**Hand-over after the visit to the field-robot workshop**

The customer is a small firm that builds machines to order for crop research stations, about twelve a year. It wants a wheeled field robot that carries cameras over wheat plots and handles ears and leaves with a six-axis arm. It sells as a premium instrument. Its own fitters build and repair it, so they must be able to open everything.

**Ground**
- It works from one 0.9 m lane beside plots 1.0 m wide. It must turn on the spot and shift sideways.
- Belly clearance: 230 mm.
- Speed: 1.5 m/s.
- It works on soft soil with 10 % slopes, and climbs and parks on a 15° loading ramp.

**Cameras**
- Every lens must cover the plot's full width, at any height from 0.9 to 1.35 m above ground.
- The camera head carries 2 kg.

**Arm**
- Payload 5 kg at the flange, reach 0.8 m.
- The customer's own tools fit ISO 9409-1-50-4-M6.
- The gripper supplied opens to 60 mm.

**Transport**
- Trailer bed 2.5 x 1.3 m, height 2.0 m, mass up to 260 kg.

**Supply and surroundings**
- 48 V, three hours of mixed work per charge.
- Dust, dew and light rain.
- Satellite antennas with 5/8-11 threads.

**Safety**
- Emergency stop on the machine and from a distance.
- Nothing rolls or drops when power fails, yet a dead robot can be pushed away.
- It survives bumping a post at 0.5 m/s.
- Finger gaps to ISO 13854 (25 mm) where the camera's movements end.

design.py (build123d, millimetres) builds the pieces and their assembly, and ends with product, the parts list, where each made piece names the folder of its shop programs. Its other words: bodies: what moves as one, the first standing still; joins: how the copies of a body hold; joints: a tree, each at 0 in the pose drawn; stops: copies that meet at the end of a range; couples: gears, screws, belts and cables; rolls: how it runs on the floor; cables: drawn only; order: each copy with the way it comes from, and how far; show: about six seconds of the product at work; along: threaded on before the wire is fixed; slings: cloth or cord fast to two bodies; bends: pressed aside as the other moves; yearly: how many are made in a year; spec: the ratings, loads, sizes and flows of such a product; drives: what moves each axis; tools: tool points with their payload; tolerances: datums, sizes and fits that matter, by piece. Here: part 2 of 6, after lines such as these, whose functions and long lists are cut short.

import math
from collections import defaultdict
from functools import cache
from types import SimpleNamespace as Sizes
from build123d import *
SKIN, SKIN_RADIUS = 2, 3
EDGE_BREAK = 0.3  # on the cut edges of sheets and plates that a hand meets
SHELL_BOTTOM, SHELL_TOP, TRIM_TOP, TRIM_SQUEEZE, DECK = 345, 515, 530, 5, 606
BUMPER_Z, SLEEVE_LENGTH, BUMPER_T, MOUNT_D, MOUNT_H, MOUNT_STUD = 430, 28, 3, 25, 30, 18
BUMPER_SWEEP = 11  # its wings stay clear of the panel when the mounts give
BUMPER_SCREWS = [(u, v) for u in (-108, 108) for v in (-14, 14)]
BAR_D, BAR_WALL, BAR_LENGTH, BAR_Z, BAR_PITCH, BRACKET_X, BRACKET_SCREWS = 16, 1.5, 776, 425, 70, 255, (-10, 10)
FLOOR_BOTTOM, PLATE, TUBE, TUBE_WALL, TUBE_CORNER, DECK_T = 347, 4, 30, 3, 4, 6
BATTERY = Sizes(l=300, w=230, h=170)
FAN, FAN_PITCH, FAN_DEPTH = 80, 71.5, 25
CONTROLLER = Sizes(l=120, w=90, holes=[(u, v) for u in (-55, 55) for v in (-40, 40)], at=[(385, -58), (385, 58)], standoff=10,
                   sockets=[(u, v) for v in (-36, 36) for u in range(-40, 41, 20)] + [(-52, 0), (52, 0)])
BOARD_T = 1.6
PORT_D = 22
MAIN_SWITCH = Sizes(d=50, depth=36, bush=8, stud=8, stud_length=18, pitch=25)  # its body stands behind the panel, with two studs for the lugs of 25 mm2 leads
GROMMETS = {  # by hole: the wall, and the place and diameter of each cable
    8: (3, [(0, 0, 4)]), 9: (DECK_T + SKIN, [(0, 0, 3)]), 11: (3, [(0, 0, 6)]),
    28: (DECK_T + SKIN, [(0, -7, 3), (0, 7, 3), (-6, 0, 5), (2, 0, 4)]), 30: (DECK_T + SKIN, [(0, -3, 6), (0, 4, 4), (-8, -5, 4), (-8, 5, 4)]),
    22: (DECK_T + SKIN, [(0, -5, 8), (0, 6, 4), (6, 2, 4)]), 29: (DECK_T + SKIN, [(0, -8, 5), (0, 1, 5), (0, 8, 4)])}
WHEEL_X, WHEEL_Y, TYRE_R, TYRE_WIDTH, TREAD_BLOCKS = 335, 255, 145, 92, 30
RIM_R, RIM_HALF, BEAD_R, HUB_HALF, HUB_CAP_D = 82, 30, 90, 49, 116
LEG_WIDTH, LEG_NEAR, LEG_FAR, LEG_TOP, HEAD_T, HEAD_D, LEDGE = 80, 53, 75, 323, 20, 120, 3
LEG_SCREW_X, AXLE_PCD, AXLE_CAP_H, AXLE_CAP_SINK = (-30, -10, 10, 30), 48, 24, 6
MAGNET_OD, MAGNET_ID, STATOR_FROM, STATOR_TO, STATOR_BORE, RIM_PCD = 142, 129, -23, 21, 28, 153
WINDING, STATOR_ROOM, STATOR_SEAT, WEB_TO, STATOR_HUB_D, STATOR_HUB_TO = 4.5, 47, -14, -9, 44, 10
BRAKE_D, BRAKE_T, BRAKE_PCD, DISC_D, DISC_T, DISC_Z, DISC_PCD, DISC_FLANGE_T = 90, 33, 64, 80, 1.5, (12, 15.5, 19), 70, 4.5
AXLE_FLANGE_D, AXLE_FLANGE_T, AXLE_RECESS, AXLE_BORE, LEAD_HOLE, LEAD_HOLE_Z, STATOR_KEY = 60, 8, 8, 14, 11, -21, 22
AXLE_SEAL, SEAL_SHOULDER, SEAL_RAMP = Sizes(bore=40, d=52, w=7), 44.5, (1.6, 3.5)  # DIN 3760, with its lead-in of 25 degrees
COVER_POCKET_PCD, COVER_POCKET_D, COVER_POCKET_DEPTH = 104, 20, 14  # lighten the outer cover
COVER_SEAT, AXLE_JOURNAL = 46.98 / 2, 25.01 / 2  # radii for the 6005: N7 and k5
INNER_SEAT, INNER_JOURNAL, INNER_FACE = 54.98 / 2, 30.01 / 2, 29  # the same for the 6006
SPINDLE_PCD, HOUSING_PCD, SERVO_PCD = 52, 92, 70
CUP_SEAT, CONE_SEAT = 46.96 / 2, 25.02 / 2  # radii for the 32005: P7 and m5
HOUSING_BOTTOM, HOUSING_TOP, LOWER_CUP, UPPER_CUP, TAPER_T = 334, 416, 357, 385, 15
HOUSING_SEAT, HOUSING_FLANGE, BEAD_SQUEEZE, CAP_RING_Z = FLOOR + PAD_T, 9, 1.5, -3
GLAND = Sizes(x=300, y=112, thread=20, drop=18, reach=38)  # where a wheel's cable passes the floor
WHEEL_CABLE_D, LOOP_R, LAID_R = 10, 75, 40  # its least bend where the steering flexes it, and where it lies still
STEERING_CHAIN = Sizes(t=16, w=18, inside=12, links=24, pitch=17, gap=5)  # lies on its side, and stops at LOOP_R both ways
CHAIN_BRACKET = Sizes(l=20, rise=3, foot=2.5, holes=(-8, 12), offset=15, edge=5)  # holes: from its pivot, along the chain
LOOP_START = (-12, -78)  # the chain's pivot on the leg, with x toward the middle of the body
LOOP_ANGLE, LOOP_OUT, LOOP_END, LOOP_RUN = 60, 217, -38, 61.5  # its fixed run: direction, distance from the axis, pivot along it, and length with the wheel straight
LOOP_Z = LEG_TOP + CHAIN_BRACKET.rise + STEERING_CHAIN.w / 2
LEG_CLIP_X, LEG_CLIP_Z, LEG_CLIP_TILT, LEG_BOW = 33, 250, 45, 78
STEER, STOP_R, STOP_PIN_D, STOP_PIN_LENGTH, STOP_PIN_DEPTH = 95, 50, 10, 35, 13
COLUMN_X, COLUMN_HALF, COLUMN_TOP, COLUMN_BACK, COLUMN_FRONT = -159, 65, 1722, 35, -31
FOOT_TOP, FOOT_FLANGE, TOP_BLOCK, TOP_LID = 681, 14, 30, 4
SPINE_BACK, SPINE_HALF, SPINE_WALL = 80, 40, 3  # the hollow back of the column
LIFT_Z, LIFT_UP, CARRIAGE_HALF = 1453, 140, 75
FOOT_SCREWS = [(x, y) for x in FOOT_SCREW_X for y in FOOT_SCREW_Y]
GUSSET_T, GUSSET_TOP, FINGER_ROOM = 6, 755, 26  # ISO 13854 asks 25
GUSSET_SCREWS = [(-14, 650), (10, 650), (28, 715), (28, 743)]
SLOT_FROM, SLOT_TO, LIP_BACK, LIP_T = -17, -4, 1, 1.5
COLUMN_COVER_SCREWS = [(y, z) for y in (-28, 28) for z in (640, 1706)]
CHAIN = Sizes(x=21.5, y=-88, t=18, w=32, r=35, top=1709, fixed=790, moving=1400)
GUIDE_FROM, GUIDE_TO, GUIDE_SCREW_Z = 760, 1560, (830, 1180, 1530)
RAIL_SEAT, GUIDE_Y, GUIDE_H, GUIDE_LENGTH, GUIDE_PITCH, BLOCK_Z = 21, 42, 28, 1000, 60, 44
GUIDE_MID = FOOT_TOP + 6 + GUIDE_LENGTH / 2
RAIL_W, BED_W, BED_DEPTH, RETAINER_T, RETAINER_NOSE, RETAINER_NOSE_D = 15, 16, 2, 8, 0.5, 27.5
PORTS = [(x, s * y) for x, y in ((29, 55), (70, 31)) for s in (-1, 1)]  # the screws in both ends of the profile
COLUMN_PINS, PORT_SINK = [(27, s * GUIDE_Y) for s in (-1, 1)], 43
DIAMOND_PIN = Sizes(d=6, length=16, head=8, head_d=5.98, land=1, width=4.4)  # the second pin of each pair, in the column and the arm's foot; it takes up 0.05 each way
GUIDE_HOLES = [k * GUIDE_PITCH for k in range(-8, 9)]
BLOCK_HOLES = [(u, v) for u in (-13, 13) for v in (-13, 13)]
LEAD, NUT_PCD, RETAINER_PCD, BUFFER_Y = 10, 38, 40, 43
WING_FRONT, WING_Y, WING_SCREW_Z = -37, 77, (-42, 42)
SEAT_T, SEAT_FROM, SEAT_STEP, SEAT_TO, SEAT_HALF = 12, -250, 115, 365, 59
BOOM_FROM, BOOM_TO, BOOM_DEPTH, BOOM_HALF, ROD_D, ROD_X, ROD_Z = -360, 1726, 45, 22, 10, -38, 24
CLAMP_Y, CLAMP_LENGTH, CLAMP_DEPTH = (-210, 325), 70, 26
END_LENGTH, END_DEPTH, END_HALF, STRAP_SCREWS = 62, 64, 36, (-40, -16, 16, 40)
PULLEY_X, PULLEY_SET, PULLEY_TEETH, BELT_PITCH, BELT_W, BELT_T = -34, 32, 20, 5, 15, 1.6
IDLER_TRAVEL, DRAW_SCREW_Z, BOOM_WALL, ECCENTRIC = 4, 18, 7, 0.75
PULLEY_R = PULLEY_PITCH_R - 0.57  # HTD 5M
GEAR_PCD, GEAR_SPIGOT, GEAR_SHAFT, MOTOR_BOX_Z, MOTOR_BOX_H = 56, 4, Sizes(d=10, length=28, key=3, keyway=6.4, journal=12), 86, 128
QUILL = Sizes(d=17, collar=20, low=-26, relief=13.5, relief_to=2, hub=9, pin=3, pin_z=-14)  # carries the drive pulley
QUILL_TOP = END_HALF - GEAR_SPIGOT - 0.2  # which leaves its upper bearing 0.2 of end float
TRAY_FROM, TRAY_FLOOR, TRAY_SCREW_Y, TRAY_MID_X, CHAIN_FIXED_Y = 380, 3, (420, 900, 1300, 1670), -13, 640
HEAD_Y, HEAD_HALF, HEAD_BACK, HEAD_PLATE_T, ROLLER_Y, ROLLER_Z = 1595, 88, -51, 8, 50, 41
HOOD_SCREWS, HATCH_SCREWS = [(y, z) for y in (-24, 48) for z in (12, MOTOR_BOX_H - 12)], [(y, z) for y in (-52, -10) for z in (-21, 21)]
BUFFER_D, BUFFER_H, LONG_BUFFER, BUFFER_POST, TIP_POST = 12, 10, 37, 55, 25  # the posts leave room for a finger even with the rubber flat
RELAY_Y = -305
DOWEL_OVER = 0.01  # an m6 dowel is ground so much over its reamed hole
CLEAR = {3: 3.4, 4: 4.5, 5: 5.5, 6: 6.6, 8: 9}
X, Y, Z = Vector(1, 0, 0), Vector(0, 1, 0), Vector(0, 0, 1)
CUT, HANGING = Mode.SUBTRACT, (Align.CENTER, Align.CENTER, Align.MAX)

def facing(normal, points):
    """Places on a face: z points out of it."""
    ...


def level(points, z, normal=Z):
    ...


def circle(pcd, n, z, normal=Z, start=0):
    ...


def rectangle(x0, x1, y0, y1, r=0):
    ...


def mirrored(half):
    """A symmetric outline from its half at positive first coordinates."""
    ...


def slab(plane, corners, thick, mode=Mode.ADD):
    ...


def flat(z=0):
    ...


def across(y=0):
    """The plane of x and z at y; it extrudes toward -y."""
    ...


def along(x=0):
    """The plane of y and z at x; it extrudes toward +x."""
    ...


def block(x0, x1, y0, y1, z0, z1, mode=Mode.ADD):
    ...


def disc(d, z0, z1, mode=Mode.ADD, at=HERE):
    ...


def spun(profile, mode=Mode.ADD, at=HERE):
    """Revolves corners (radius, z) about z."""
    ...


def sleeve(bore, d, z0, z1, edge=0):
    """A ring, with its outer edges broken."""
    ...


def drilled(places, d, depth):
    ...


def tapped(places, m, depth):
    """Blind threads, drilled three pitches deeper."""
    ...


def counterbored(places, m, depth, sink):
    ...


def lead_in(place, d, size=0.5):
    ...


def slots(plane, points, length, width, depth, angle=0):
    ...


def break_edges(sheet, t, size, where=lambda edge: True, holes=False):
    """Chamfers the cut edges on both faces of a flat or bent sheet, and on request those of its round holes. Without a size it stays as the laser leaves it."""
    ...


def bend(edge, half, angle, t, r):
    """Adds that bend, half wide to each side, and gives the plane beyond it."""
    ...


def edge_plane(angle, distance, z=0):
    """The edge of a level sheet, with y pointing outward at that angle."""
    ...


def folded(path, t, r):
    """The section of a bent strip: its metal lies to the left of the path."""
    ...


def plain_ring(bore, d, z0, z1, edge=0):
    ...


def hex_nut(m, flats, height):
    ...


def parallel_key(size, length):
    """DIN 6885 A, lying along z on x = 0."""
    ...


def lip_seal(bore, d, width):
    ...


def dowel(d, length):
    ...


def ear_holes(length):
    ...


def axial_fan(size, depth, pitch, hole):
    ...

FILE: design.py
def make_bright_strip():
    with BuildPart() as strip:
        slab(flat(), rectangle(-300, 300, -7, 7, 6), SKIN)
    return strip.part


def make_bumper(broken=EDGE_BREAK):
    with BuildPart() as bumper:
        slab(flat(), mirrored([(124, -43), (124, 43), (108, 43), (98, 33)]), BUMPER_T)
        slots(flat(), [(0, v) for v in (-14, 14)], 150, 8, BUMPER_T)
        drilled(level(BUMPER_SCREWS, BUMPER_T), CLEAR[6], BUMPER_T)
        for angle in (0, 180):
            wing = bend(edge_plane(angle, 124), 43, -BUMPER_SWEEP, BUMPER_T, 4)
            up = 1 if angle else -1
            slab(wing, [(up * v, u, r) for u, v, r in ((0, -43, 0), (12, -43, 0), (34, -22, 6), (84, -6, 6), (84, 20, 6), (50, 41, 10), (12, 43, 0), (0, 43, 0))], BUMPER_T)
        break_edges(bumper, BUMPER_T, broken)
    return bumper.part


def make_sleeve():
    return plain_ring(CLEAR[6], 16, 0, SLEEVE_LENGTH, 0.5)


def make_bumper_mount():
    with BuildPart() as mount:
        spun([(0, -MOUNT_STUD), (3, -MOUNT_STUD), (3, 0), (MOUNT_D / 2, 0), (MOUNT_D / 2, MOUNT_H), (3, MOUNT_H), (3, MOUNT_H - 6), (0, MOUNT_H - 6)])
    return mount.part


def make_side_bar():
    return plain_ring(BAR_D - 2 * BAR_WALL, BAR_D, -BAR_LENGTH / 2, BAR_LENGTH / 2)


def make_bar_plug():
    with BuildPart() as plug:
        rib = BAR_D / 2 - BAR_WALL + 0.2
        ribs = [p for z in (-11, -7.5, -4) for p in ((5.6, z), (rib, z + 1.5), (5.6, z + 1.5))]
        spun([(4.6, -12), (5.6, -12), *ribs, (5.6, 0), (BAR_D / 2, 0), (BAR_D / 2, 5, 3), (0, 5), (0, 3.6), (4.6, 3.6)])
    return plug.part


def make_bar_bracket():
    with BuildPart() as bracket:
        slab(flat(), rectangle(-15, 15, (BAR_D - BAR_PITCH) / 2, (BAR_PITCH - BAR_D) / 2), PLATE)
        drilled(level([(0, v) for v in BRACKET_SCREWS], PLATE), CLEAR[6], PLATE)
    return bracket.part


# ================================================================ supply and controls
def make_battery():
    with BuildPart() as battery:
        slab(flat(), rectangle(-BATTERY.l / 2, BATTERY.l / 2, -BATTERY.w / 2, BATTERY.w / 2, 6), BATTERY.h)
        block(94, 138, 50, 90, BATTERY.h, BATTERY.h + 16)  # keyed power plug
    return battery.part


def make_controller_board():
    with BuildPart() as board:
        slab(flat(), rectangle(-CONTROLLER.l / 2, CONTROLLER.l / 2, -CONTROLLER.w / 2, CONTROLLER.w / 2), BOARD_T)
        drilled(level(CONTROLLER.holes, BOARD_T), 3.2, BOARD_T)
    return board.part


def make_body_fan():
    return axial_fan(FAN, FAN_DEPTH, FAN_PITCH, CLEAR[4])


def make_grommet(hole):
    r, (t, ways) = hole / 2 + 0.1, GROMMETS[hole]
    with BuildPart() as grommet:
        spun([(0, -2), (r, -2), (r + 1.2, 0), (r, 0), (r, t), (r + 2, t), (r + 2, t + 2), (0, t + 2)])
        for x, y, d in ways:
            disc(d, -2, t + 2, CUT, Pos(x, y))
    return grommet.part


def panel_part(head, behind):
    """A part for a 22 mm panel hole: head is its profile in front of the panel."""
    with BuildPart() as part:
        spun([(0, -behind), (9.5, -behind), (9.5, -12), (PORT_D / 2, -12), (PORT_D / 2, 0), *head])
    return part.part


def make_main_switch():
    """Its bush goes through the panel from behind, and takes the nut in front."""
    s = MAIN_SWITCH
    back = -SKIN - s.depth
    with BuildPart() as switch:
        spun([(0, back), (s.d / 2, back, 3), (s.d / 2, -SKIN), (PORT_D / 2, -SKIN), (PORT_D / 2, s.bush), (0, s.bush)])
        block(-3, 3, -10, 10, s.bush, s.bush + 18)
        for u in (-s.pitch / 2, s.pitch / 2):
            disc(s.stud, back - s.stud_length, back, at=Pos(u, 0))
    return switch.part


def make_charging_socket():
    return panel_part([(14, 0), (14, 3), (11, 3), (11, 14), (9, 14), (9, 4), (0, 4)], 24)


def make_network_socket():
    return panel_part([(14, 0), (14, 3), (12, 3), (12, 16, 2), (0, 16)], 28)


def make_aerial():
    with BuildPart() as aerial:
        add(panel_part([(13, 0), (13, 4), (7, 8), (7, 26), (0, 26)], 16))
        spun([(0, 0), (5, 0), (3.5, 110, 2), (0, 110)], at=Pos(0, 0, 19) * Rot(-90, 0, 0))
    return aerial.part


def make_stop_button():
    return panel_part([(15, 0), (15, 8), (10, 10), (10, 18), (20, 20), (20, 30, 7), (0, 33)], 45)


def make_panel_nut():
    return hex_nut(PORT_D, 26, 3)


# ================================================================ steering, about its axis with y outward
def make_steering_housing():
    flange = HOUSING_SEAT + HOUSING_FLANGE
    with BuildPart() as housing:
        spun([(24, HOUSING_BOTTOM), (29.5, HOUSING_BOTTOM), (30, HOUSING_BOTTOM + 0.5), (30, HOUSING_SEAT), (52, HOUSING_SEAT), (52, flange), (40, flange), (40, HOUSING_TOP),
              (25.5, HOUSING_TOP), (25, HOUSING_TOP - 0.5), (25, UPPER_CUP + 18), (CUP_SEAT, UPPER_CUP + 16), (CUP_SEAT, UPPER_CUP), (21, UPPER_CUP),
              (21, LOWER_CUP), (CUP_SEAT, LOWER_CUP), (CUP_SEAT, HOUSING_BOTTOM + 1)])
        drilled(circle(HOUSING_PCD, 4, flange, start=45), CLEAR[6], HOUSING_FLANGE)
        tapped(circle(SERVO_PCD, 4, HOUSING_TOP, start=45), 5, 12)
    return housing.part


SPINDLE_NUT_Z, SPINDLE_KEY_Z = UPPER_CUP + TAPER_T, HOUSING_TOP + 12
SPINDLE_THREAD = (25, 1.5, SPINDLE_NUT_Z, SPINDLE_NUT_Z + 12)  # diameter, pitch, from, to


def make_spindle():
    """Its shoulder and its nut bear on the large ends of the cones; the upper cone is a push fit, so that the nut sets the preload."""
    shoulder, nut = LOWER_CUP - TAPER_T, SPINDLE_NUT_Z
    with BuildPart() as spindle:
        spun([(0, LEG_TOP - 4), (12, LEG_TOP - 4), (12.48, LEG_TOP - 3.5), (12.48, LEG_TOP), (33, LEG_TOP), (33, LEG_TOP + 9), (15, LEG_TOP + 9), (15, shoulder - 0.5), (14.5, shoulder),
              (CONE_SEAT, shoulder), (CONE_SEAT, LOWER_CUP + 1), (12.5, LOWER_CUP + 2), (12.5, nut - 3), (11.4, nut - 3), (11.4, nut), (12.5, nut), (12.5, nut + 11), (11.5, nut + 12), (6.99, nut + 12), (6.99, SPINDLE_KEY_Z + 14), (6, SPINDLE_KEY_Z + 15), (0, SPINDLE_KEY_Z + 15)])
        drilled(circle(SPINDLE_PCD, 4, LEG_TOP + 9, start=45), 6, 9)
        slots(along(4), [(0, SPINDLE_KEY_Z)], 20, 5, 4, 90)  # DIN 6885 keyseat
    return spindle.part


def make_taper_cup():
    with BuildPart() as cup:
        spun([(18.5, 0), (23.2, 0), (23.5, 0.3), (23.5, 11.5), (21.8, 11.5)])
    return cup.part


def make_taper_cone():
    with BuildPart() as cone:
        spun([(12.5, 0), (18.4, 0), (21.7, 11.5), (16.5, 13), (16.5, TAPER_T), (12.5, TAPER_T)])
    return cone.part


def make_spindle_seal():
    return lip_seal(30, 47, 7)


def make_spindle_nut():
    with BuildPart() as nut:
        spun([(12.5, 0), (16, 0), (19, 2), (19, 7), (12.5, 7)])
        with PolarLocations(19, 4):
            Box(4, 5, 14, mode=CUT)
    return nut.part


def make_spindle_key():
    return parallel_key(5, 20)


def servo_flange(z0, z1):
    """60 mm servo face: 50 spigot, four holes on a 70 circle."""
    slab(flat(z0), rectangle(-30, 30, -30, 30, 3), z1 - z0)
    drilled(circle(SERVO_PCD, 4, z1, start=45), CLEAR[5], z1 - z0)


def make_steering_motor():
    with BuildPart() as motor:
        servo_flange(0, 8)
        spun([(0, -3), (24.98, -3), (24.98, 4), (28.5, 4), (28.5, 62), (27, 62), (27, 66), (28.5, 66), (28.5, 150, 3), (0, 150)])
        disc(30.2, -3, 32.2, CUT)
        disc(38.2, 11.9, 32.2, CUT)
    return motor.part


def make_steering_output():
    with BuildPart() as output:
        spun([(7, -3), (15, -3), (15, 12), (19, 12), (19, 32), (7, 32)])
        block(0, 9.3, -2.5, 2.5, -3, 32, CUT)
    return output.part


HUB = Pos(0, 0, TYRE_R) * Rot(-90, 0, 0) * Rot(0, 0, -90)
LEG_SCREWS = [(x, -LEG_FAR, LEG_TOP - HEAD_T / 2) for x in LEG_SCREW_X]


def make_leg_head():
    low, back = LEG_TOP - HEAD_T, -LEG_NEAR - LEDGE
    with BuildPart() as head:
        with BuildSketch(flat(low)):
            Circle(HEAD_D / 2)
            Polygon(*mirrored([(LEG_WIDTH / 2, back), (HEAD_D / 2 * 0.93, -HEAD_D / 2 * 0.36)]), align=None)
            with Locations((0, back - 10)):
                Rectangle(HEAD_D, 20, mode=CUT)
        extrude(amount=HEAD_T)
        disc(25, low, LEG_TOP, CUT)
        lead_in(Pos(0, 0, LEG_TOP), 25)
        counterbored(circle(SPINDLE_PCD, 4, low, -Z, 45), 6, HEAD_T, 8)
        drilled(level([(0, STOP_R)], LEG_TOP), STOP_PIN_D, STOP_PIN_DEPTH)
        tapped(facing(-Y, [(x, back, z) for x, _, z in LEG_SCREWS]), 8, 18)
    return head.part


def make_stop_pin():
    return dowel(STOP_PIN_D, STOP_PIN_LENGTH)


def make_leg():
    half = LEG_WIDTH / 2
    with BuildPart() as leg:
        slab(across(-LEG_NEAR), mirrored([(half, TYRE_R - half, half - 2), (half, LEG_TOP, 2)]), LEG_FAR - LEG_NEAR)
        block(-half, half, -LEG_NEAR - LEDGE, -LEG_NEAR, LEG_TOP - HEAD_T, LEG_TOP, CUT)  # the head rests on this ledge
        slab(across(-LEG_FAR), rectangle(-26, 26, TYRE_R + 45, LEG_TOP - 40, 8), -8, CUT)
        seat = facing(Y, [(0, -LEG_NEAR, TYRE_R)])
        drilled(seat, 28, LEG_FAR - LEG_NEAR)  # passes the motor's socket
        drilled(seat, AXLE_FLANGE_D, AXLE_RECESS)
        lead_in(seat[0], AXLE_FLANGE_D)
        drilled([HUB * p for p in circle(AXLE_PCD, 6, -LEG_FAR, -Z)], CLEAR[6], LEG_FAR - LEG_NEAR)
        drilled(facing(-Y, LEG_SCREWS), CLEAR[8], LEG_FAR - LEG_NEAR)
        tapped(facing(-Y, [(s * LEG_CLIP_X, -LEG_FAR, LEG_CLIP_Z) for s in (-1, 1)]), 5, 10)  # for the cable's clip, on either hand
        holes = sorted({s * (LOOP_START[0] + u) for s in (-1, 1) for u in CHAIN_BRACKET.holes})
        tapped(level([(x, LOOP_START[1] + CHAIN_BRACKET.offset) for x in holes], LEG_TOP), 3, 7)  # for the chain's bracket, on either hand
    return leg.part


# ================================================================ hub motor, along z with z outward
AXLE_END = -LEG_NEAR - AXLE_RECESS
STATOR_KEY_Z = STATOR_SEAT + 1 + STATOR_KEY / 2


def make_axle():
    """Six screws clamp its flange to the leg, and hold 150 N m by friction. Seal, bearings and stator all go on from the outer end."""
    flange, back, seat = AXLE_FLANGE_D / 2 - 0.02, AXLE_END + AXLE_FLANGE_T, STATOR_BORE / 2
    shoulder, groove, bore, land = -RIM_HALF - 12, -INNER_FACE, AXLE_BORE / 2, AXLE_SEAL.bore / 2
    with BuildPart() as axle:
        spun([(bore, AXLE_END), (flange - 0.5, AXLE_END), (flange, AXLE_END + 0.5), (flange, back), (land, back), (land, shoulder - SEAL_RAMP[1]), (land - SEAL_RAMP[0], shoulder), (INNER_JOURNAL, shoulder),
              (INNER_JOURNAL, groove), (14.3, groove), (14.3, groove + 1.6), (14.98, groove + 1.6), (14.98, STATOR_SEAT),  # DIN 471 groove
              (seat + 0.02, STATOR_SEAT), (seat + 0.02, STATOR_HUB_TO - 1), (seat - 0.01, STATOR_HUB_TO), (seat - 0.01, RIM_HALF - 0.5), (seat - 0.5, RIM_HALF),
              (AXLE_JOURNAL, RIM_HALF), (AXLE_JOURNAL, RIM_HALF + 11.5), (12, RIM_HALF + 12), (0, RIM_HALF + 12), (0, STATOR_SEAT), (bore, STATOR_SEAT)])
        slots(along(seat - 3.5), [(0, STATOR_KEY_Z)], STATOR_KEY, 6, 4, 90)
        drilled(facing(Y, [(0, 15, LEAD_HOLE_Z)]), LEAD_HOLE, 13)  # the leads come out here, where the wheel's load doesn't bend it
        drilled(circle(AXLE_PCD, 6, back), 6, AXLE_FLANGE_T)
    return axle.part


def make_axle_clip():
    with BuildPart() as clip:
        sleeve(28.6, 34.6, 0, 1.5)
        block(0, 18, -1.5, 1.5, 0, 1.5, CUT)
    return clip.part


def make_stator_key():
    return parallel_key(6, STATOR_KEY)


def make_hub_stator():
    """Its 44 mm stack gives 20 N m at 18 kPa in the air gap. The brake lies in its hollow, centred on its hub."""
    r, a, b, room, hub = MAGNET_ID / 2 - 0.6, STATOR_FROM, STATOR_TO, STATOR_ROOM, STATOR_HUB_D / 2 - 0.02
    with BuildPart() as stator:
        spun([(0, STATOR_SEAT), (room, STATOR_SEAT), (room, a - WINDING, 2), (r - 3, a - WINDING, 2), (r - 3, a), (r, a), (r, b), (r - 3, b),
              (r - 3, b + WINDING, 2), (room, b + WINDING, 2), (room, WEB_TO), (hub, WEB_TO), (hub, STATOR_HUB_TO - 0.5), (hub - 0.5, STATOR_HUB_TO), (0, STATOR_HUB_TO)])
        with Locations((0, 0, (a + b) / 2)):
            with PolarLocations(r, 27):
                Box(4, 2, b - a, mode=CUT)
        disc(STATOR_BORE, a, b, CUT)
        block(0, STATOR_BORE / 2 + 2.8, -3, 3, a, b, CUT)
        drilled(circle(BRAKE_PCD, 3, WEB_TO, start=30), CLEAR[5], WEB_TO - STATOR_SEAT)
        drilled(circle(BRAKE_PCD, 3, WEB_TO, start=90), 16, WEB_TO - STATOR_SEAT)
    return stator.part


def make_magnet_ring():
    return plain_ring(MAGNET_ID, MAGNET_OD, STATOR_FROM - 1, STATOR_TO + 1, 0.5)


def make_wheel_brake():
    """Magnet, armature, two steel plates and a counter plate: the springs' 385 N and the air gap, which the brake's maker sets, stay inside it.
    Six faces at a radius of 31 give 25 N m, and four wheels hold the robot on 17 degrees."""
    top = WEB_TO + BRAKE_T
    with BuildPart() as brake:
        sleeve(STATOR_HUB_D, BRAKE_D, WEB_TO, top, 0.5)
        disc(STATOR_HUB_D + 2, STATOR_HUB_TO, top, CUT)
        for z in DISC_Z:
            disc(DISC_D + 2, z - 0.05, z + DISC_T + 0.05, CUT)
        drilled(circle(BRAKE_PCD, 3, WEB_TO, -Z, 30), 5, 13)
    return brake.part


def make_wheel_brake_disc():
    """Three discs float on a splined hub, whose flange is screwed to the outer cover and bears no spring force.
    With those three screws out, which lie under the hub cap, the wheel of a robot without power runs free."""
    bore, hub, flange, back = STATOR_BORE / 2 + 2.5, STATOR_HUB_D / 2, DISC_D / 2 - 0.1, RIM_HALF - DISC_FLANGE_T
    with BuildPart() as rotor:
        spun([(bore, STATOR_HUB_TO + 1), (hub, STATOR_HUB_TO + 1), (hub, back), (flange, back), (flange, RIM_HALF - 0.5), (flange - 0.5, RIM_HALF), (25, RIM_HALF), (25, RIM_HALF - 1), (bore, RIM_HALF - 1)])
        for z in DISC_Z:
            sleeve(2 * bore, DISC_D, z, z + DISC_T)
        drilled(circle(DISC_PCD, 3, RIM_HALF), 4, DISC_FLANGE_T)
    return rotor.part


def make_rim():
    r = MAGNET_OD / 2
    with BuildPart() as rim:
        spun([(r + 0.5, -RIM_HALF), (RIM_R - 1, -RIM_HALF), (RIM_R, 1 - RIM_HALF), (RIM_R, RIM_HALF - 1), (RIM_R - 1, RIM_HALF), (r + 0.5, RIM_HALF), (r + 0.02, RIM_HALF - 0.5), (r + 0.02, 0.5 - RIM_HALF)])
        for s in (-1, 1):
            tapped(circle(RIM_PCD, 6, s * RIM_HALF, Z * s), 5, 12)
    return rim.part


def hub_cover(inside, hub):
    """From the profile of its inner face, round the spigot and the flange for the tyre's bead, to the profile of its hub."""
    r, face = MAGNET_OD / 2, RIM_HALF
    spun([*inside, (r - 0.5, face - 2), (r - 0.01, face - 1.5), (r - 0.01, face), (BEAD_R, face), (BEAD_R, face + 6), (BEAD_R - 2, face + 8), (69, face + 8), *hub])
    counterbored(circle(RIM_PCD, 6, face + 8), 5, 8, 4)


def make_outer_hub_cover():
    face, pilot = RIM_HALF, DISC_D / 2  # centres the brake's hub
    with BuildPart() as cover:
        hub_cover([(pilot, face), (pilot, face - 1.5), (pilot + 0.5, face - 2)],
                  [(HUB_CAP_D / 2 + 2, HUB_HALF), (20.5, HUB_HALF), (20, HUB_HALF - 0.5), (20, face + 12), (COVER_SEAT, face + 12), (COVER_SEAT, face + 0.5), (24, face)])
        counterbored(circle(DISC_PCD, 3, HUB_HALF), 4, HUB_HALF - face, 11)
        drilled(circle(COVER_POCKET_PCD, 12, face - 2, -Z, 15), COVER_POCKET_D, COVER_POCKET_DEPTH)
    return cover.part


def make_inner_hub_cover():
    """A web between bearing and seal gives each its own shoulder."""
    shoulder, seal, end, wall = RIM_HALF + 12, AXLE_SEAL.d / 2, SEAL_SHOULDER + AXLE_SEAL.w, MAGNET_OD / 2 - 5
    with BuildPart() as cover:
        hub_cover([(wall, INNER_FACE), (wall, RIM_HALF - 2)], [(35, RIM_HALF + 8), (31, end), (seal + 0.4, end), (seal, end - 0.8), (seal, SEAL_SHOULDER), (24, SEAL_SHOULDER), (24, shoulder),
                                                               (INNER_SEAT, shoulder), (INNER_SEAT, INNER_FACE + 0.5), (28, INNER_FACE)])
    return cover.part


def make_hub_cap():
    with BuildPart() as cap:
        spun([(0, -6.5), (19.4, -6.5), (19.9, -6), (19.9, 0), (HUB_CAP_D / 2, 0), (HUB_CAP_D / 2, 1.5), (HUB_CAP_D / 2 - 6, 3), (0, 3)])
        spun(rectangle(18.5, 20, CAP_RING_Z - 1.4, CAP_RING_Z + 1.4), CUT)  # for the O-ring, which holds and seals it
    return cap.part


def make_cap_ring():
    with BuildPart() as ring:
        Torus(19.5, 1)
    return ring.part


def make_axle_seal():
    return lip_seal(AXLE_SEAL.bore, AXLE_SEAL.d, AXLE_SEAL.w)

def make_axle_cap():
    """Lies under the axle's screws, and carries the motor's socket."""
    top, hole = AXLE_CAP_H, PORT_D / 2 + 0.25
    with BuildPart() as cap:
        spun([(16, 0), (33, 0), (33, top - 2), (31, top), (hole, top), (hole, top - 6), (16, top - 6)])
        counterbored(circle(AXLE_PCD, 6, top), 6, top, AXLE_CAP_SINK)
    return cap.part


WHEEL_PLUG_Z, WHEEL_PLUG_OUT = 22, 28  # its outlet, from the cap and from the axis


def make_wheel_socket():
    with BuildPart() as body:
        spun([(0, -20), (9.5, -20), (9.5, -9), (13, -9), (13, -6), (PORT_D / 2, -6), (PORT_D / 2, 12), (0, 12)])
    return body.part


def make_wheel_plug():
    with BuildPart() as plug:
        spun([(PORT_D / 2, 4), (13.5, 4), (13.5, 14), (10, 14), (10, WHEEL_PLUG_Z + 9, 4), (0, WHEEL_PLUG_Z + 9), (0, 12.5), (PORT_D / 2, 12.5)])
        disc(15, 0, WHEEL_PLUG_OUT, at=facing(X, [(0, 0, WHEEL_PLUG_Z)])[0])
    return plug.part


def make_cable_gland():
    """Its thread goes up through the floor, and its outlet looks along x."""
    outlet = facing(X, [(0, 0, -GLAND.drop)])[0]
    with BuildPart() as gland:
        spun([(0, 11), (GLAND.thread / 2, 11), (GLAND.thread / 2, 0), (13, 0), (13, -4), (11, -4), (11, -GLAND.drop - 11, 8), (0, -GLAND.drop - 11)])
        spun([(0, 0), (9.5, 0), (9.5, 20), (12.5, 20), (12.5, GLAND.reach, 6), (0, GLAND.reach)], at=outlet)
        disc(WHEEL_CABLE_D + 3, -GLAND.drop, 11, CUT)
        disc(WHEEL_CABLE_D, 0, GLAND.reach, CUT, outlet)
    return gland.part


def make_gland_nut():
    return hex_nut(GLAND.thread, 26, 6)


def on_fixed_run(u):
    """A place on the line of the steering chain's fixed run, with x along it and y toward the steering axis."""
    return Rot(0, 0, LOOP_ANGLE) * Pos(u, -LOOP_OUT, LEG_TOP)


MOVING_END, FIXED_END = Pos(*LOOP_START, LEG_TOP), on_fixed_run(LOOP_END)


def handed(hand, p):
    x, y, z = p
    return hand * x, y, z


def bracket_holes(end, hand=1):
    return [handed(hand, (end * Pos(u, CHAIN_BRACKET.offset)).position)[:2] for u in CHAIN_BRACKET.holes]


def loop_path():
    """The chain's middle line with the wheel straight: from the leg round the steering axis, back in a U, and along the tray's wall."""
    start, end = (Vector(p.position.X, p.position.Y) for p in (MOVING_END, FIXED_END))
    centres = (FIXED_END * Pos(LOOP_RUN, LOOP_R)).position - (MOVING_END * Pos(0, LOOP_R)).position
    wrap = math.degrees(math.atan2(centres.Y, centres.X) + math.asin(2 * LOOP_R / centres.length))
    with BuildLine() as path:
        inner = JernArc(start, X, LOOP_R, wrap)
        between = PolarLine(inner @ 1, math.sqrt(centres.length ** 2 - (2 * LOOP_R) ** 2), wrap)
        bow = JernArc(between @ 1, between % 1, LOOP_R, LOOP_ANGLE - 180 - wrap)
        Line(bow @ 1, end)
    return Pos(0, 0, LOOP_Z) * path.wire()


LOOP_PATH = loop_path()


def steering_chain(hand):
    """The foot of one end bracket is screwed on the leg's top, and that of the other on the tray."""
    c, b = STEERING_CHAIN, CHAIN_BRACKET
    links = [Plane(LOOP_PATH @ u, LOOP_PATH % u, Z).location for u in [(k + 0.5) / c.links for k in range(c.links)]]
    with BuildPart() as chain:
        with BuildSketch(Plane(LOOP_PATH @ 0, Y, X)):
            Rectangle(c.t, c.w)
            Rectangle(c.inside, c.inside, mode=CUT)
        sweep(path=LOOP_PATH)
        with Locations(*links):
            Box(c.gap, c.t + 2, c.inside, mode=CUT)
        for end in (MOVING_END, FIXED_END):
            slab(Plane(end), rectangle(-b.l, b.holes[1] + b.edge, -b.edge, b.offset + b.edge, 2), b.foot)
            slab(Plane(end), rectangle(-b.l, 0, -b.edge, b.edge, 2), b.rise)
            with Locations(end * Pos(-b.l / 2, 0, LOOP_Z - LEG_TOP)):
                Box(b.l, c.t, c.w)
                Box(b.l, WHEEL_CABLE_D, WHEEL_CABLE_D, mode=CUT)  # its strain relief grips the cable
            drilled(level(bracket_holes(end), LEG_TOP, -Z), CLEAR[3], b.foot)
        if hand < 0:
            mirror(about=Plane.YZ, mode=Mode.REPLACE)
    return chain.part


def make_right_hand_steering_chain():
    return steering_chain(1)


def make_left_hand_steering_chain():
    return steering_chain(-1)


def make_tyre():
    half = TYRE_WIDTH / 2
    with BuildPart() as tyre:
        section = [(RIM_R - 0.5, RIM_HALF + BEAD_SQUEEZE), (BEAD_R + 0.5, RIM_HALF + BEAD_SQUEEZE), (BEAD_R + 2, half - 6), (118, half + 1, 30), (TYRE_R, half - 7, 20)]
        spun([(r, -z, *more) for r, z, *more in section] + section[::-1])
        for z in (-9, 9):
            spun(rectangle(TYRE_R - 3, TYRE_R + 1, z - 2, z + 2), CUT)
        with Locations(*[Rot(0, 0, (k + (s > 0) / 2) * 360 / TREAD_BLOCKS) * Pos(TYRE_R - 2, 0, s * 33) * Rot(0, -s * 32, 0) for k in range(TREAD_BLOCKS) for s in (-1, 1)]):
            Box(12, 6, 30, mode=CUT)
    return tyre.part


# ================================================================ lift column, about its screw
PROFILE_TOP = COLUMN_TOP - TOP_LID
BLOCK_BOTTOM = PROFILE_TOP - TOP_BLOCK
BLOCK_FACE = RAIL_SEAT - GUIDE_H
PAD_FACE = RAIL_SEAT - BED_DEPTH
UPPER_BUFFER = BLOCK_BOTTOM - LIFT_Z - CARRIAGE_HALF - LIFT_UP
LIFT_DOWN = LIFT_Z - CARRIAGE_HALF - LONG_BUFFER - FOOT_TOP
BUFFER_X = -17
COUPLING_Z, COUPLING_SCREWS = DECK + 13, ((7, 7), (5, 28))  # radius of the shaft, height
SHAFT_FLAT = 0.5


def column_plan(front, r=0):
    """The outline of the column from front to its bevelled back."""
    half = [(SPINE_BACK, SPINE_HALF, 3), (COLUMN_BACK, COLUMN_HALF, 3), (front, COLUMN_HALF, r)]
    return half + [(x, -y, c) for x, y, c in reversed(half)]


def column_section():
    """Outline and hollow of the extrusion: a closed box against the boom's twist, with lands for the rails and the end screws, and a rebate for each slot lip."""
    rebate, wall = COLUMN_HALF - LIP_T, SPINE_WALL
    slope = (COLUMN_HALF - SPINE_HALF) / (SPINE_BACK - COLUMN_BACK)
    bevel = lambda x: (x, round(COLUMN_HALF - slope * (x - COLUMN_BACK) - wall * math.hypot(1, slope), 1), 2)
    half = [*column_plan(0)[:2], (LIP_BACK, COLUMN_HALF, 0.4), (LIP_BACK, rebate, 0), (SLOT_TO, rebate, 0.5), (SLOT_TO, COLUMN_HALF - 4, 1), (PAD_FACE, COLUMN_HALF - 4, 1), (PAD_FACE, 30, 1), (RAIL_SEAT, 28, 1)]
    inner = [(SPINE_BACK - wall, 23, 2), (62, 23, 5), bevel(62), bevel(37), (37, 49, 5), (33, 34, 3), (RAIL_SEAT + wall, 34, 2)]
    return [p + [(x, -y, r) for x, y, r in reversed(p)] for p in (half, inner)]


def rail_beds():
    """Across the profile, from and to: each rail is set against the inner wall of its bed."""
    return [sorted((s * (GUIDE_Y - RAIL_W / 2), s * (GUIDE_Y - RAIL_W / 2 + BED_W))) for s in (-1, 1)]


def column_extrusion():
    outside, hollow = column_section()
    with BuildPart() as extrusion:
        slab(flat(FOOT_TOP), outside, PROFILE_TOP - FOOT_TOP)
        slab(flat(FOOT_TOP), hollow, PROFILE_TOP - FOOT_TOP, CUT)
    return extrusion.part


def make_column_profile():
    with BuildPart() as profile:
        add(column_extrusion())
        for y0, y1 in rail_beds():
            block(PAD_FACE, RAIL_SEAT, y0, y1, FOOT_TOP, PROFILE_TOP, CUT)
        tapped(facing(-X, [(RAIL_SEAT, s * GUIDE_Y, GUIDE_MID + z) for s in (-1, 1) for z in GUIDE_HOLES]), 4, 8)
        tapped(level(PORTS, FOOT_TOP, -Z), 8, 20)
        tapped(level(PORTS, PROFILE_TOP), 6, 14)
        drilled(level(COLUMN_PINS, FOOT_TOP, -Z) + level(COLUMN_PINS, PROFILE_TOP), 6, 12)
        for s in (-1, 1):
            tapped(facing(Y * s, [(x, s * COLUMN_HALF, z) for x, z in GUSSET_SCREWS[2:]]), 5, 10)
        tapped(facing(-Y, [(28, -COLUMN_HALF, z) for z in GUIDE_SCREW_Z]), 4, 8)
    return profile.part


def make_column_pin():
    return dowel(6, 16)


def make_diamond_pin():
    """Its head bears on two lands and is relieved along x, toward the round pin, so that the distance of the two holes may stray."""
    p = DIAMOND_PIN
    land = (p.land / 2, math.sqrt(p.head_d ** 2 - p.land ** 2) / 2)
    half = [(p.width / 2, p.land / 2), land, (land[0], p.d), (p.d, p.d)]
    with BuildPart() as pin:
        add(dowel(p.d + DOWEL_OVER, p.length))
        spun(rectangle(p.head_d / 2, p.d, p.length - p.head, p.length), CUT)
        for s in (-1, 1):
            slab(flat(p.length), [(s * x, y) for x, y in half] + [(s * x, -y) for x, y in reversed(half)], -p.head, CUT)
    return pin.part


def make_column_foot():
    with BuildPart() as foot:
        slab(flat(DECK), rectangle(-46, SPINE_BACK + 6, -96, 96, 8), FOOT_FLANGE)
        slab(flat(DECK), column_plan(COLUMN_FRONT), FOOT_TOP - DECK)
        counterbored(level(PORTS, DECK, -Z), 8, FOOT_TOP - DECK, PORT_SINK)
        drilled(level(COLUMN_PINS, FOOT_TOP), 6, 8)
        drilled(level([(0, 0)], DECK, -Z), 50, 4)
        drilled(level([(0, 0)], DECK, -Z), 40, FOOT_TOP - DECK - 20)
        lead_in(level([(0, 0)], DECK, -Z)[0], 50)
        disc(25, DECK, FOOT_TOP, CUT)  # passes the socket for the lock nut
        disc(28, FOOT_TOP - 16, FOOT_TOP, CUT)
        lead_in(Pos(0, 0, FOOT_TOP), 28)
        drilled(level(FOOT_SCREWS, DECK + FOOT_FLANGE), CLEAR[8], FOOT_FLANGE)
        tapped(circle(SERVO_PCD, 4, DECK, -Z, 45), 5, 12)
        tapped(circle(RETAINER_PCD, 4, FOOT_TOP, start=45), 4, 9)
        tapped(level([(BUFFER_X, s * BUFFER_Y) for s in (-1, 1)], FOOT_TOP), 4, 9)
        for s in (-1, 1):
            tapped(facing(Y * s, [(x, s * COLUMN_HALF, z) for x, z in GUSSET_SCREWS[:2]]), 5, 12)
        tapped(facing(-X, [(COLUMN_FRONT, y, z) for y, z in COLUMN_COVER_SCREWS if z < FOOT_TOP]), 4, 8)
        drilled(facing(-X, [(COLUMN_FRONT, 0, COUPLING_Z + z) for _, z in COUPLING_SCREWS]), 9, -COLUMN_FRONT)  # for the coupling's set screws; the cover closes them
    return foot.part


def make_bearing_retainer():
    """Its nose clamps the outer rings while its flange stands clear of the foot. It carries the seal that runs on the plain end of the screw."""
    with BuildPart() as retainer:
        slab(flat(RETAINER_NOSE), rectangle(-19.5, 19.5, -19.5, 19.5, 4), RETAINER_T - RETAINER_NOSE)
        disc(RETAINER_NOSE_D, 0, RETAINER_NOSE)
        disc(22, 0, RETAINER_T, CUT)
        disc(24, RETAINER_T - 4, RETAINER_T, CUT)
        lead_in(Pos(0, 0, RETAINER_T), 24)
        drilled(circle(RETAINER_PCD, 4, RETAINER_T, start=45), CLEAR[4], RETAINER_T)
    return retainer.part


def make_screw_seal():
    return lip_seal(16, 24, 4)


def make_gusset():
    """Its front is cut back, so that the carriage's wing leaves room for a finger when it comes down on its buffers."""
    edge, low = BLOCK_FACE + FINGER_ROOM, DECK + FOOT_FLANGE + 1
    with BuildPart() as gusset:
        slab(flat(), [(-27, low, 2), (40, low, 2), (40, GUSSET_TOP, 4), (edge, GUSSET_TOP, 4), (edge, FOOT_TOP + 12, 10), (-27, FOOT_TOP - 8, 6)], GUSSET_T)
        drilled(level(GUSSET_SCREWS, GUSSET_T), CLEAR[5], GUSSET_T)
    return gusset.part


def make_column_top():
    with BuildPart() as top:
        slab(flat(PROFILE_TOP), column_plan(COLUMN_FRONT - SKIN, 3), TOP_LID)
        slab(flat(BLOCK_BOTTOM), rectangle(COLUMN_FRONT, PAD_FACE - 0.5, 5.5 - COLUMN_HALF, COLUMN_HALF - 5.5, 2), TOP_BLOCK)
        under = level([(0, 0)], BLOCK_BOTTOM, -Z)
        drilled(under, 26.02, 9)  # G7 for the 6000, which floats
        drilled(under, 20, 16)
        lead_in(under[0], 26.02)
        drilled(level(PORTS, COLUMN_TOP), CLEAR[6], TOP_LID)
        drilled(level(COLUMN_PINS, COLUMN_TOP), 6, TOP_LID)
        tapped(facing(-X, [(COLUMN_FRONT, y, z) for y, z in COLUMN_COVER_SCREWS if z > FOOT_TOP]), 4, 8)
        tapped(level([(BUFFER_X, s * BUFFER_Y) for s in (-1, 1)], BLOCK_BOTTOM, -Z), 4, 9)
    return top.part


def make_column_cover(broken=EDGE_BREAK):
    front, low = COLUMN_FRONT - SKIN, FOOT_TOP + 1
    with BuildPart() as cover:
        slab(flat(low), folded([(SLOT_FROM, COLUMN_HALF), (front, COLUMN_HALF), (front, -COLUMN_HALF), (SLOT_FROM, -COLUMN_HALF)], SKIN, SKIN), PROFILE_TOP - 0.5 - low)
        block(front, COLUMN_FRONT, 7 - COLUMN_HALF, COLUMN_HALF - 7, DECK + FOOT_FLANGE + 1, low)
        drilled(facing(-X, [(front, y, z) for y, z in COLUMN_COVER_SCREWS]), CLEAR[4], SKIN)
        break_edges(cover, SKIN, broken)
    return cover.part


def make_slot_lip():
    """A strip brush that shuts the slot from foot to top."""
    with BuildPart() as lip:
        slab(flat(), rectangle(SLOT_FROM, LIP_BACK, FOOT_TOP, PROFILE_TOP), LIP_T)
        block(SLOT_FROM, BLOCK_FACE, LIFT_Z - CARRIAGE_HALF, LIFT_Z + CARRIAGE_HALF, 0, LIP_T, CUT)
    return lip.part


def make_guide_rail():
    """Profile rail 15, along z, seated on x = 0."""
    with BuildPart() as rail:
        slab(flat(-GUIDE_LENGTH / 2), [(-h, w) for w, h in mirrored([(7.5, 0), (7.5, 5), (5.5, 7), (5.5, 9), (7.5, 11), (7.5, 15)])], GUIDE_LENGTH)
        holes = facing(-X, [(-15, 0, z) for z in GUIDE_HOLES])
        drilled(holes, 4.5, 15)
        drilled(holes, 7.5, 5.3)
    return rail.part


def make_guide_block():
    with BuildPart() as carriage:
        block(-GUIDE_H, -4.3, -17, 17, -19.7, 19.7)
        block(0.6 - GUIDE_H, -4.3, -16.5, 16.5, -30.7, 30.7)
        slab(flat(-31), [(-h, w) for w, h in mirrored([(7.55, 0), (7.55, 5), (5.55, 7.03), (5.55, 8.97), (7.55, 10.97), (7.55, 15.3)])], 62, CUT)
        drilled(facing(-X, [(-GUIDE_H, u, v) for u, v in BLOCK_HOLES]), 4, 6)
    return carriage.part


CARRIAGE_SCREWS = [(-27, s * GUIDE_Y + u, t * BLOCK_Z + v) for s in (-1, 1) for t in (-1, 1) for u, v in BLOCK_HOLES]


def make_lift_carriage():
    """Its wings pass through the slots between profile and cover."""
    half = [(WING_Y + 9, BLOCK_FACE), (WING_Y + 9, WING_FRONT), (WING_Y - 9, WING_FRONT), (WING_Y - 9, -15), (COLUMN_HALF - 4.5, -15), (COLUMN_HALF - 4.5, -27)]
    with BuildPart() as carriage:
        slab(flat(-CARRIAGE_HALF), [(x, y) for y, x in mirrored(half)], 2 * CARRIAGE_HALF)
        block(BLOCK_FACE, 19.5, -24, 24, -CARRIAGE_HALF, 46 - CARRIAGE_HALF)
        slab(along(-16), [(-16, 46 - CARRIAGE_HALF, 7), (16, 46 - CARRIAGE_HALF, 7), (16, CARRIAGE_HALF), (-16, CARRIAGE_HALF)], 16 + BLOCK_FACE, CUT)
        under = level([(0, 0)], -CARRIAGE_HALF, -Z)
        drilled(under, 28, 53)
        lead_in(under[0], 28)
        tapped(circle(NUT_PCD, 4, -CARRIAGE_HALF, -Z, 45), 5, 12)
        counterbored(facing(-X, CARRIAGE_SCREWS), 4, 20, 5)
        tapped(facing(-X, [(WING_FRONT, s * WING_Y, z) for s in (-1, 1) for z in WING_SCREW_Z]), 8, 18)
    return carriage.part


def make_ball_screw():
    top = BLOCK_BOTTOM
    with BuildPart() as screw:
        spun([(0, FOOT_TOP - 43), (5, FOOT_TOP - 43), (5, FOOT_TOP - 28), (6, FOOT_TOP - 28), (6, FOOT_TOP), (8, FOOT_TOP), (8, top), (5.005, top), (5.005, top + 10.5), (4.5, top + 11), (0, top + 11)])
        block(SHAFT_FLAT - 5, -6, -5, 5, FOOT_TOP - 43, FOOT_TOP - 30, CUT)
    return screw.part


def make_ball_nut():
    with BuildPart() as nut:
        disc(48, -10, 0)
        disc(27.98, 0, 45)
        for s in (-1, 1):
            block(s * 20, s * 25, -25, 25, -10, 0, CUT)
        disc(16.1, -10, 45, CUT)
        drilled(circle(NUT_PCD, 4, 0, start=45), CLEAR[5], 10)
    return nut.part


def make_screw_nut():
    return hex_nut(12, 17, 6)


def make_coupling():
    with BuildPart() as coupling:
        spun([(7, 0), (15, 0), (15, 11), (14, 11), (14, 23), (15, 23), (15, 34), (5, 34), (5, 18), (7, 18)])
        drilled(facing(-X, [(-15, 0, z) for _, z in COUPLING_SCREWS]), 4, 11)
    return coupling.part


def make_lift_motor():
    with BuildPart() as motor:
        servo_flange(-8, 0)
        disc(49.96, 0, 3)
        slab(flat(-138), mirrored([(12, -30), (30, -12), (30, 12), (12, 30)]), 130)
        block(30, 42, -10, 10, -130, -105)  # sockets for power, brake and encoder
        disc(14.2, -30.2, 3, CUT)
    return motor.part


def make_lift_motor_shaft():
    with BuildPart() as shaft:
        disc(14, -30, 30)
        block(SHAFT_FLAT - 7, -8, -7, 7, 10, 30, CUT)
    return shaft.part


def stud_buffer(d, height):
    with BuildPart() as buffer:
        spun([(0, -6), (2, -6), (2, 0), (d / 2, 0), (d / 2, height, 2), (0, height)])
    return buffer.part


def make_upper_buffer():
    return stud_buffer(16, UPPER_BUFFER)


def make_long_buffer():
    return stud_buffer(16, LONG_BUFFER)


def make_boom_buffer():
    return stud_buffer(BUFFER_D, BUFFER_H)


def make_zero_sensor():
    """Inductive, flat case with two holes."""
    with BuildPart() as sensor:
        slab(flat(), rectangle(-5, 5, -14, 14, 1), 6)
        drilled(level([(0, -8), (0, 8)], 6), CLEAR[3], 6)
    return sensor.part


def cable_chain(t, w, r, fixed, moving):
    """An energy chain: its loop is centred on the origin, and its runs hang along -y at x = -r (fixed) and x = r, each ending in a tab."""
    with BuildPart() as chain:
        for inset, depth, mode in ((0, w / 2, Mode.ADD), (2, w / 2 - 2.5, CUT)):
            a, b = r - inset, r - t + inset
            with BuildSketch() as band:
                with BuildLine():
                    Polyline((-a, 0), (-a, -fixed), (-b, -fixed), (-b, 0))
                    ThreePointArc((-b, 0), (0, b), (b, 0))
                    Polyline((b, 0), (b, -moving), (a, -moving), (a, 0))
                    ThreePointArc((a, 0), (0, a), (-a, 0))
                make_face()
            extrude(amount=depth, both=True, mode=mode)
        gaps = [Pos(s * (r - t), -y) for s, run in ((-1, fixed), (1, moving)) for y in range(12, int(run) - 10, 24)]
        with Locations(*gaps):
            Box(t * 0.8, 7, w, mode=CUT)
        for s, run in ((-1, fixed), (1, moving)):
            block(s * r, s * (r - 2), -run - 20, -run, -w / 2, w / 2)
            drilled(facing(X * s, [(s * r, -run - 11, v) for v in (-6, 6)]), CLEAR[3], 2)
    return chain.part


CHAIN_LOOP = CHAIN.top - CHAIN.r
CHAIN_BACK = CHAIN.x + 2 * CHAIN.r


def make_lift_chain():
    return cable_chain(CHAIN.t, CHAIN.w, CHAIN.r, CHAIN_LOOP - CHAIN.fixed, CHAIN_LOOP - CHAIN.moving)


def make_chain_guide(broken=EDGE_BREAK):
    with BuildPart() as guide:
        slab(flat(GUIDE_FROM), folded([(44, -COLUMN_HALF), (CHAIN.x - SKIN, -COLUMN_HALF), (CHAIN.x - SKIN, CHAIN.y - 20)], SKIN, SKIN), GUIDE_TO - GUIDE_FROM)
        drilled(facing(Y, [(28, -COLUMN_HALF, z) for z in GUIDE_SCREW_Z]), CLEAR[4], SKIN)
        drilled(facing(X, [(CHAIN.x, CHAIN.y + v, CHAIN.fixed - 11) for v in (-6, 6)]), CLEAR[3], SKIN)
        break_edges(guide, SKIN, broken)
    return guide.part


CHAIN_ARM_SCREWS = [(-132, CHAIN.moving - LIFT_Z + v) for v in (6, 26)]


def make_chain_arm():
    with BuildPart() as arm:
        slab(flat(CHAIN.moving - 26), folded([(WING_FRONT, -142), (WING_FRONT, -114), (CHAIN_BACK, -114), (CHAIN_BACK, CHAIN.y + 18)][::-1], 3, 3), 62)
        drilled(facing(X, [(WING_FRONT + 3, y, LIFT_Z + z) for y, z in CHAIN_ARM_SCREWS]), CLEAR[5], 3)
        drilled(facing(-X, [(CHAIN_BACK, CHAIN.y + v, CHAIN.moving - 11) for v in (-6, 6)]), 3, 3)
    return arm.part


# ================================================================ boom, about the middle of its back face
CLAMP_H = SEAT_HALF - BOOM_HALF
CLAMP_SCREWS, CLAMP_BOLTS = (-25, 25), (-10, 10)
RELAY_SCREWS = [(TRAY_MID_X, RELAY_Y + u) for u, _ in ear_holes(64)]
BOOM_SENSOR = (-23, BOOM_FROM + 98, BOOM_HALF + CONTROLLER.standoff)  # it sees the stud of an upper roller
BOOM_SENSOR_SCREWS = [(BOOM_SENSOR[0], BOOM_SENSOR[1] + u) for u in (-8, 8)]


def make_boom_seat(broken=EDGE_BREAK):
    with BuildPart() as seat:
        slab(along(), [(SEAT_FROM, -SEAT_HALF, 4), (SEAT_TO, -SEAT_HALF, 4), (SEAT_TO, SEAT_HALF, 4), (CLAMP_Y[1] - 42, SEAT_HALF, 4), (CLAMP_Y[1] - 52, 30, 6),
                       (SEAT_STEP + 10, 30, 6), (SEAT_STEP, SEAT_HALF, 4), (SEAT_FROM, SEAT_HALF, 4)], SEAT_T)
        drilled(facing(-X, [(0, s * WING_Y, z) for s in (-1, 1) for z in WING_SCREW_Z]), CLEAR[8], SEAT_T)
        drilled(facing(-X, [(0, y + u, s * (BOOM_HALF + CLAMP_H / 2)) for y in CLAMP_Y for u in CLAMP_SCREWS for s in (-1, 1)] + [(0, y, z) for y, z in CHAIN_ARM_SCREWS]), 5, SEAT_T)
        break_edges(seat, SEAT_T, broken, holes=True)
    return seat.part


def make_boom_clamp():
    with BuildPart() as clamp:
        slab(along(-CLAMP_DEPTH), rectangle(-CLAMP_LENGTH / 2, CLAMP_LENGTH / 2, -CLAMP_H / 2, CLAMP_H / 2, 3), CLAMP_DEPTH)
        counterbored(facing(-X, [(-CLAMP_DEPTH, u, 0) for u in CLAMP_SCREWS]), 5, CLAMP_DEPTH, 6)
        drilled(level([(TRAY_MID_X, u) for u in CLAMP_BOLTS], CLAMP_H / 2), CLEAR[5], CLAMP_H)
    return clamp.part


def boom_section():
    """Outline and hollow of the extrusion, without the two grooves that the rods are rolled into."""
    half = [(0, BOOM_HALF, 1), (ROD_X + 8, BOOM_HALF, 0.5), (ROD_X + 7, ROD_Z + 1, 0.5), (-BOOM_DEPTH, ROD_Z + 1, 0.5)]
    inner = [(-5, BOOM_HALF - BOOM_WALL, 1), (3 - BOOM_DEPTH, BOOM_HALF - BOOM_WALL, 1)]
    return [p + [(x, -z, r) for x, z, r in reversed(p)] for p in (half, inner)]


def make_boom_profile():
    outside, hollow = boom_section()
    with BuildPart() as profile:
        slab(across(BOOM_TO), outside, BOOM_TO - BOOM_FROM)
        slab(across(BOOM_TO), hollow, BOOM_TO - BOOM_FROM, CUT)
        drilled(facing(Y, [(ROD_X, BOOM_TO, s * ROD_Z) for s in (-1, 1)]), ROD_D, BOOM_TO - BOOM_FROM)
        for s in (-1, 1):
            drilled(level([(TRAY_MID_X, y + u) for y in CLAMP_Y for u in CLAMP_BOLTS], s * BOOM_HALF, Z * s), 5, BOOM_WALL)
        drilled(level([(TRAY_MID_X, y) for y in TRAY_SCREW_Y], BOOM_HALF), 3, BOOM_WALL)
        drilled(level(BOOM_SENSOR_SCREWS, BOOM_HALF), 3, BOOM_WALL)
        drilled(level([(TRAY_MID_X + v, CHAIN_FIXED_Y - 11) for v in (-6, 6)], BOOM_HALF), 3, BOOM_WALL)
        drilled(level(RELAY_SCREWS, -BOOM_HALF, -Z), 4, BOOM_WALL)
        drilled(facing(X, [(0, y, 0) for u in STRAP_SCREWS[2:] for y in (BOOM_FROM + u, BOOM_TO - u)]), 5, 5)
    return profile.part


def make_guide_rod():
    with BuildPart() as rod:
        disc(ROD_D, 0, BOOM_TO - BOOM_FROM)
    return rod.part


def end_housing(way):
    """The block on one end of the boom, which lies toward way along y; its mouth is on y = 0."""
    slab(flat(-END_HALF), [(0, 0), (0, way * END_LENGTH, 4), (-END_DEPTH, way * END_LENGTH, 4), (-END_DEPTH, 0)], 2 * END_HALF)
    tapped(facing(X, [(0, way * u, 0) for u in STRAP_SCREWS[2:]]), 5, 8)
    tapped(facing(Y * -way, [(HEAD_BACK - HEAD_PLATE_T / 2, 0, 28)]), 4, 8)


def make_drive_housing():
    with BuildPart() as housing:
        end_housing(-1)
        slab(across(0), rectangle(PULLEY_X - 20, PULLEY_X + 20, -13, 13, 6), PULLEY_SET, CUT)
        top = level([(PULLEY_X, -PULLEY_SET)], END_HALF)
        lower = top[0] * Pos(0, 0, -10 - QUILL.hub - END_HALF)
        drilled(top, 40, END_HALF - QUILL_TOP + 12)  # H7; the 6203 lies between its shoulder and the gearhead's spigot, and locates the quill
        drilled(top, 37, END_HALF + 10 + QUILL.hub)  # passes the pulley's flanges
        drilled(top, 30, END_HALF - QUILL.low + 0.2)  # H7; the 6903 floats
        drilled(top, 26, END_HALF - QUILL.low + 2)
        lead_in(top[0], 40)
        lead_in(lower, 30)
        tapped([Pos(PULLEY_X, -PULLEY_SET) * p for p in circle(GEAR_PCD, 4, END_HALF, start=45)], 4, 10)
        drilled(facing(-X, [(-END_DEPTH, -PULLEY_SET, 0)]), 13, END_DEPTH + PULLEY_X)  # the belt is led round the pulley through this
        tapped(facing(-X, [(-END_DEPTH, y, z) for y, z in HATCH_SCREWS]), 3, 6)
    return housing.part


def make_drive_hatch():
    with BuildPart() as hatch:
        slab(along(-END_DEPTH - SKIN), rectangle(5 - END_LENGTH, -5, -27, 27, 3), SKIN)
        drilled(facing(X, [(-END_DEPTH, y, z) for y, z in HATCH_SCREWS]), CLEAR[3], SKIN)
    return hatch.part


def make_idler_housing():
    with BuildPart() as housing:
        end_housing(1)
        slab(across(0), rectangle(PULLEY_X - 20, PULLEY_X + 20, -13.2, 13.2, 6), -PULLEY_SET - IDLER_TRAVEL - 20, CUT)
        slots(flat(-END_HALF), [(PULLEY_X, PULLEY_SET)], 8.1 + 2 * IDLER_TRAVEL, 8.1, 2 * END_HALF, 90)
        drilled(DRAW_SCREWS, CLEAR[4], END_LENGTH - PULLEY_SET)
    return housing.part


DRAW_SCREWS = facing(Y, [(PULLEY_X, END_LENGTH, s * DRAW_SCREW_Z) for s in (-1, 1)])


def make_idler_axle():
    """Two screws draw it along its slot: they tension the belt, and set it to run true."""
    with BuildPart() as axle:
        disc(8, 1 - END_HALF, END_HALF - 1)
        drilled(facing(Y, [(0, 4, s * DRAW_SCREW_Z) for s in (-1, 1)]), 4, 8)
    return axle.part


def make_end_strap():
    with BuildPart() as strap:
        slab(flat(), rectangle(-52, 52, -20, 20, 4), PLATE)
        drilled(level([(u, 0) for u in STRAP_SCREWS], PLATE), 5.8, PLATE)
    return strap.part


QUILL_PIN = facing(Y, [(0, 11.5, QUILL.pin_z)])[0]


def toothed_pulley(bore, hub):
    """HTD 5M, for a 15 mm belt."""
    with BuildPart() as pulley:
        disc(2 * PULLEY_R, -8.5, 8.5)
        with PolarLocations(PULLEY_R - 0.6, PULLEY_TEETH):
            Cylinder(1.55, 17, mode=CUT)
        for s in (-1, 1):
            disc(36, s * 8.5, s * 10)
        if hub:
            spun([(0, -10), (11.5, -10), (11.5, -8.5 - hub), (10, -10 - hub), (0, -10 - hub)])
            drilled([QUILL_PIN], QUILL.pin, 23)
        disc(bore, -10 - hub, 10, CUT)
    return pulley.part


def make_drive_pulley():
    return toothed_pulley(QUILL.d + 0.02, QUILL.hub)


def make_pulley_quill():
    """Runs in a ball bearing on each side of the pulley, which take the belt's pull; the gearhead's keyed shaft in its bore brings only torque."""
    q, g = QUILL, GEAR_SHAFT
    r, top = q.d / 2 + 0.005, QUILL_TOP  # k5
    with BuildPart() as quill:
        spun([(q.relief / 2, q.low), (r - 0.4, q.low), (r, q.low + 0.4), (r, 10), (q.collar / 2, 10), (q.collar / 2, top - 12), (r, top - 12), (r, top - 0.4), (r - 0.4, top),
              (g.d / 2 + 0.4, top), (g.d / 2, top - 0.4), (g.d / 2, q.relief_to), (q.relief / 2, q.relief_to)])
        block(0, g.keyway, -g.key / 2, g.key / 2, q.relief_to, top, CUT)  # DIN 6885 keyway
        drilled([QUILL_PIN], q.pin, 23)
    return quill.part


def make_pulley_pin():
    return dowel(QUILL.pin, 22)


def make_idler_pulley():
    return toothed_pulley(14.1, 0)


def make_idler_sleeve():
    with BuildPart() as inner:
        spun([(4.05, -13), (8, -13), (8, -10.1), (7, -10.1), (7, 10.1), (8, 10.1), (8, 13), (4.05, 13)])
    return inner.part


def make_belt():
    span = BOOM_TO - BOOM_FROM + 2 * PULLEY_SET
    with BuildPart() as belt:
        with BuildSketch():
            SlotCenterToCenter(span, 2 * (PULLEY_R + BELT_T), rotation=90)
            SlotCenterToCenter(span, 2 * PULLEY_R, rotation=90, mode=CUT)
        extrude(amount=BELT_W / 2, both=True)
    return belt.part
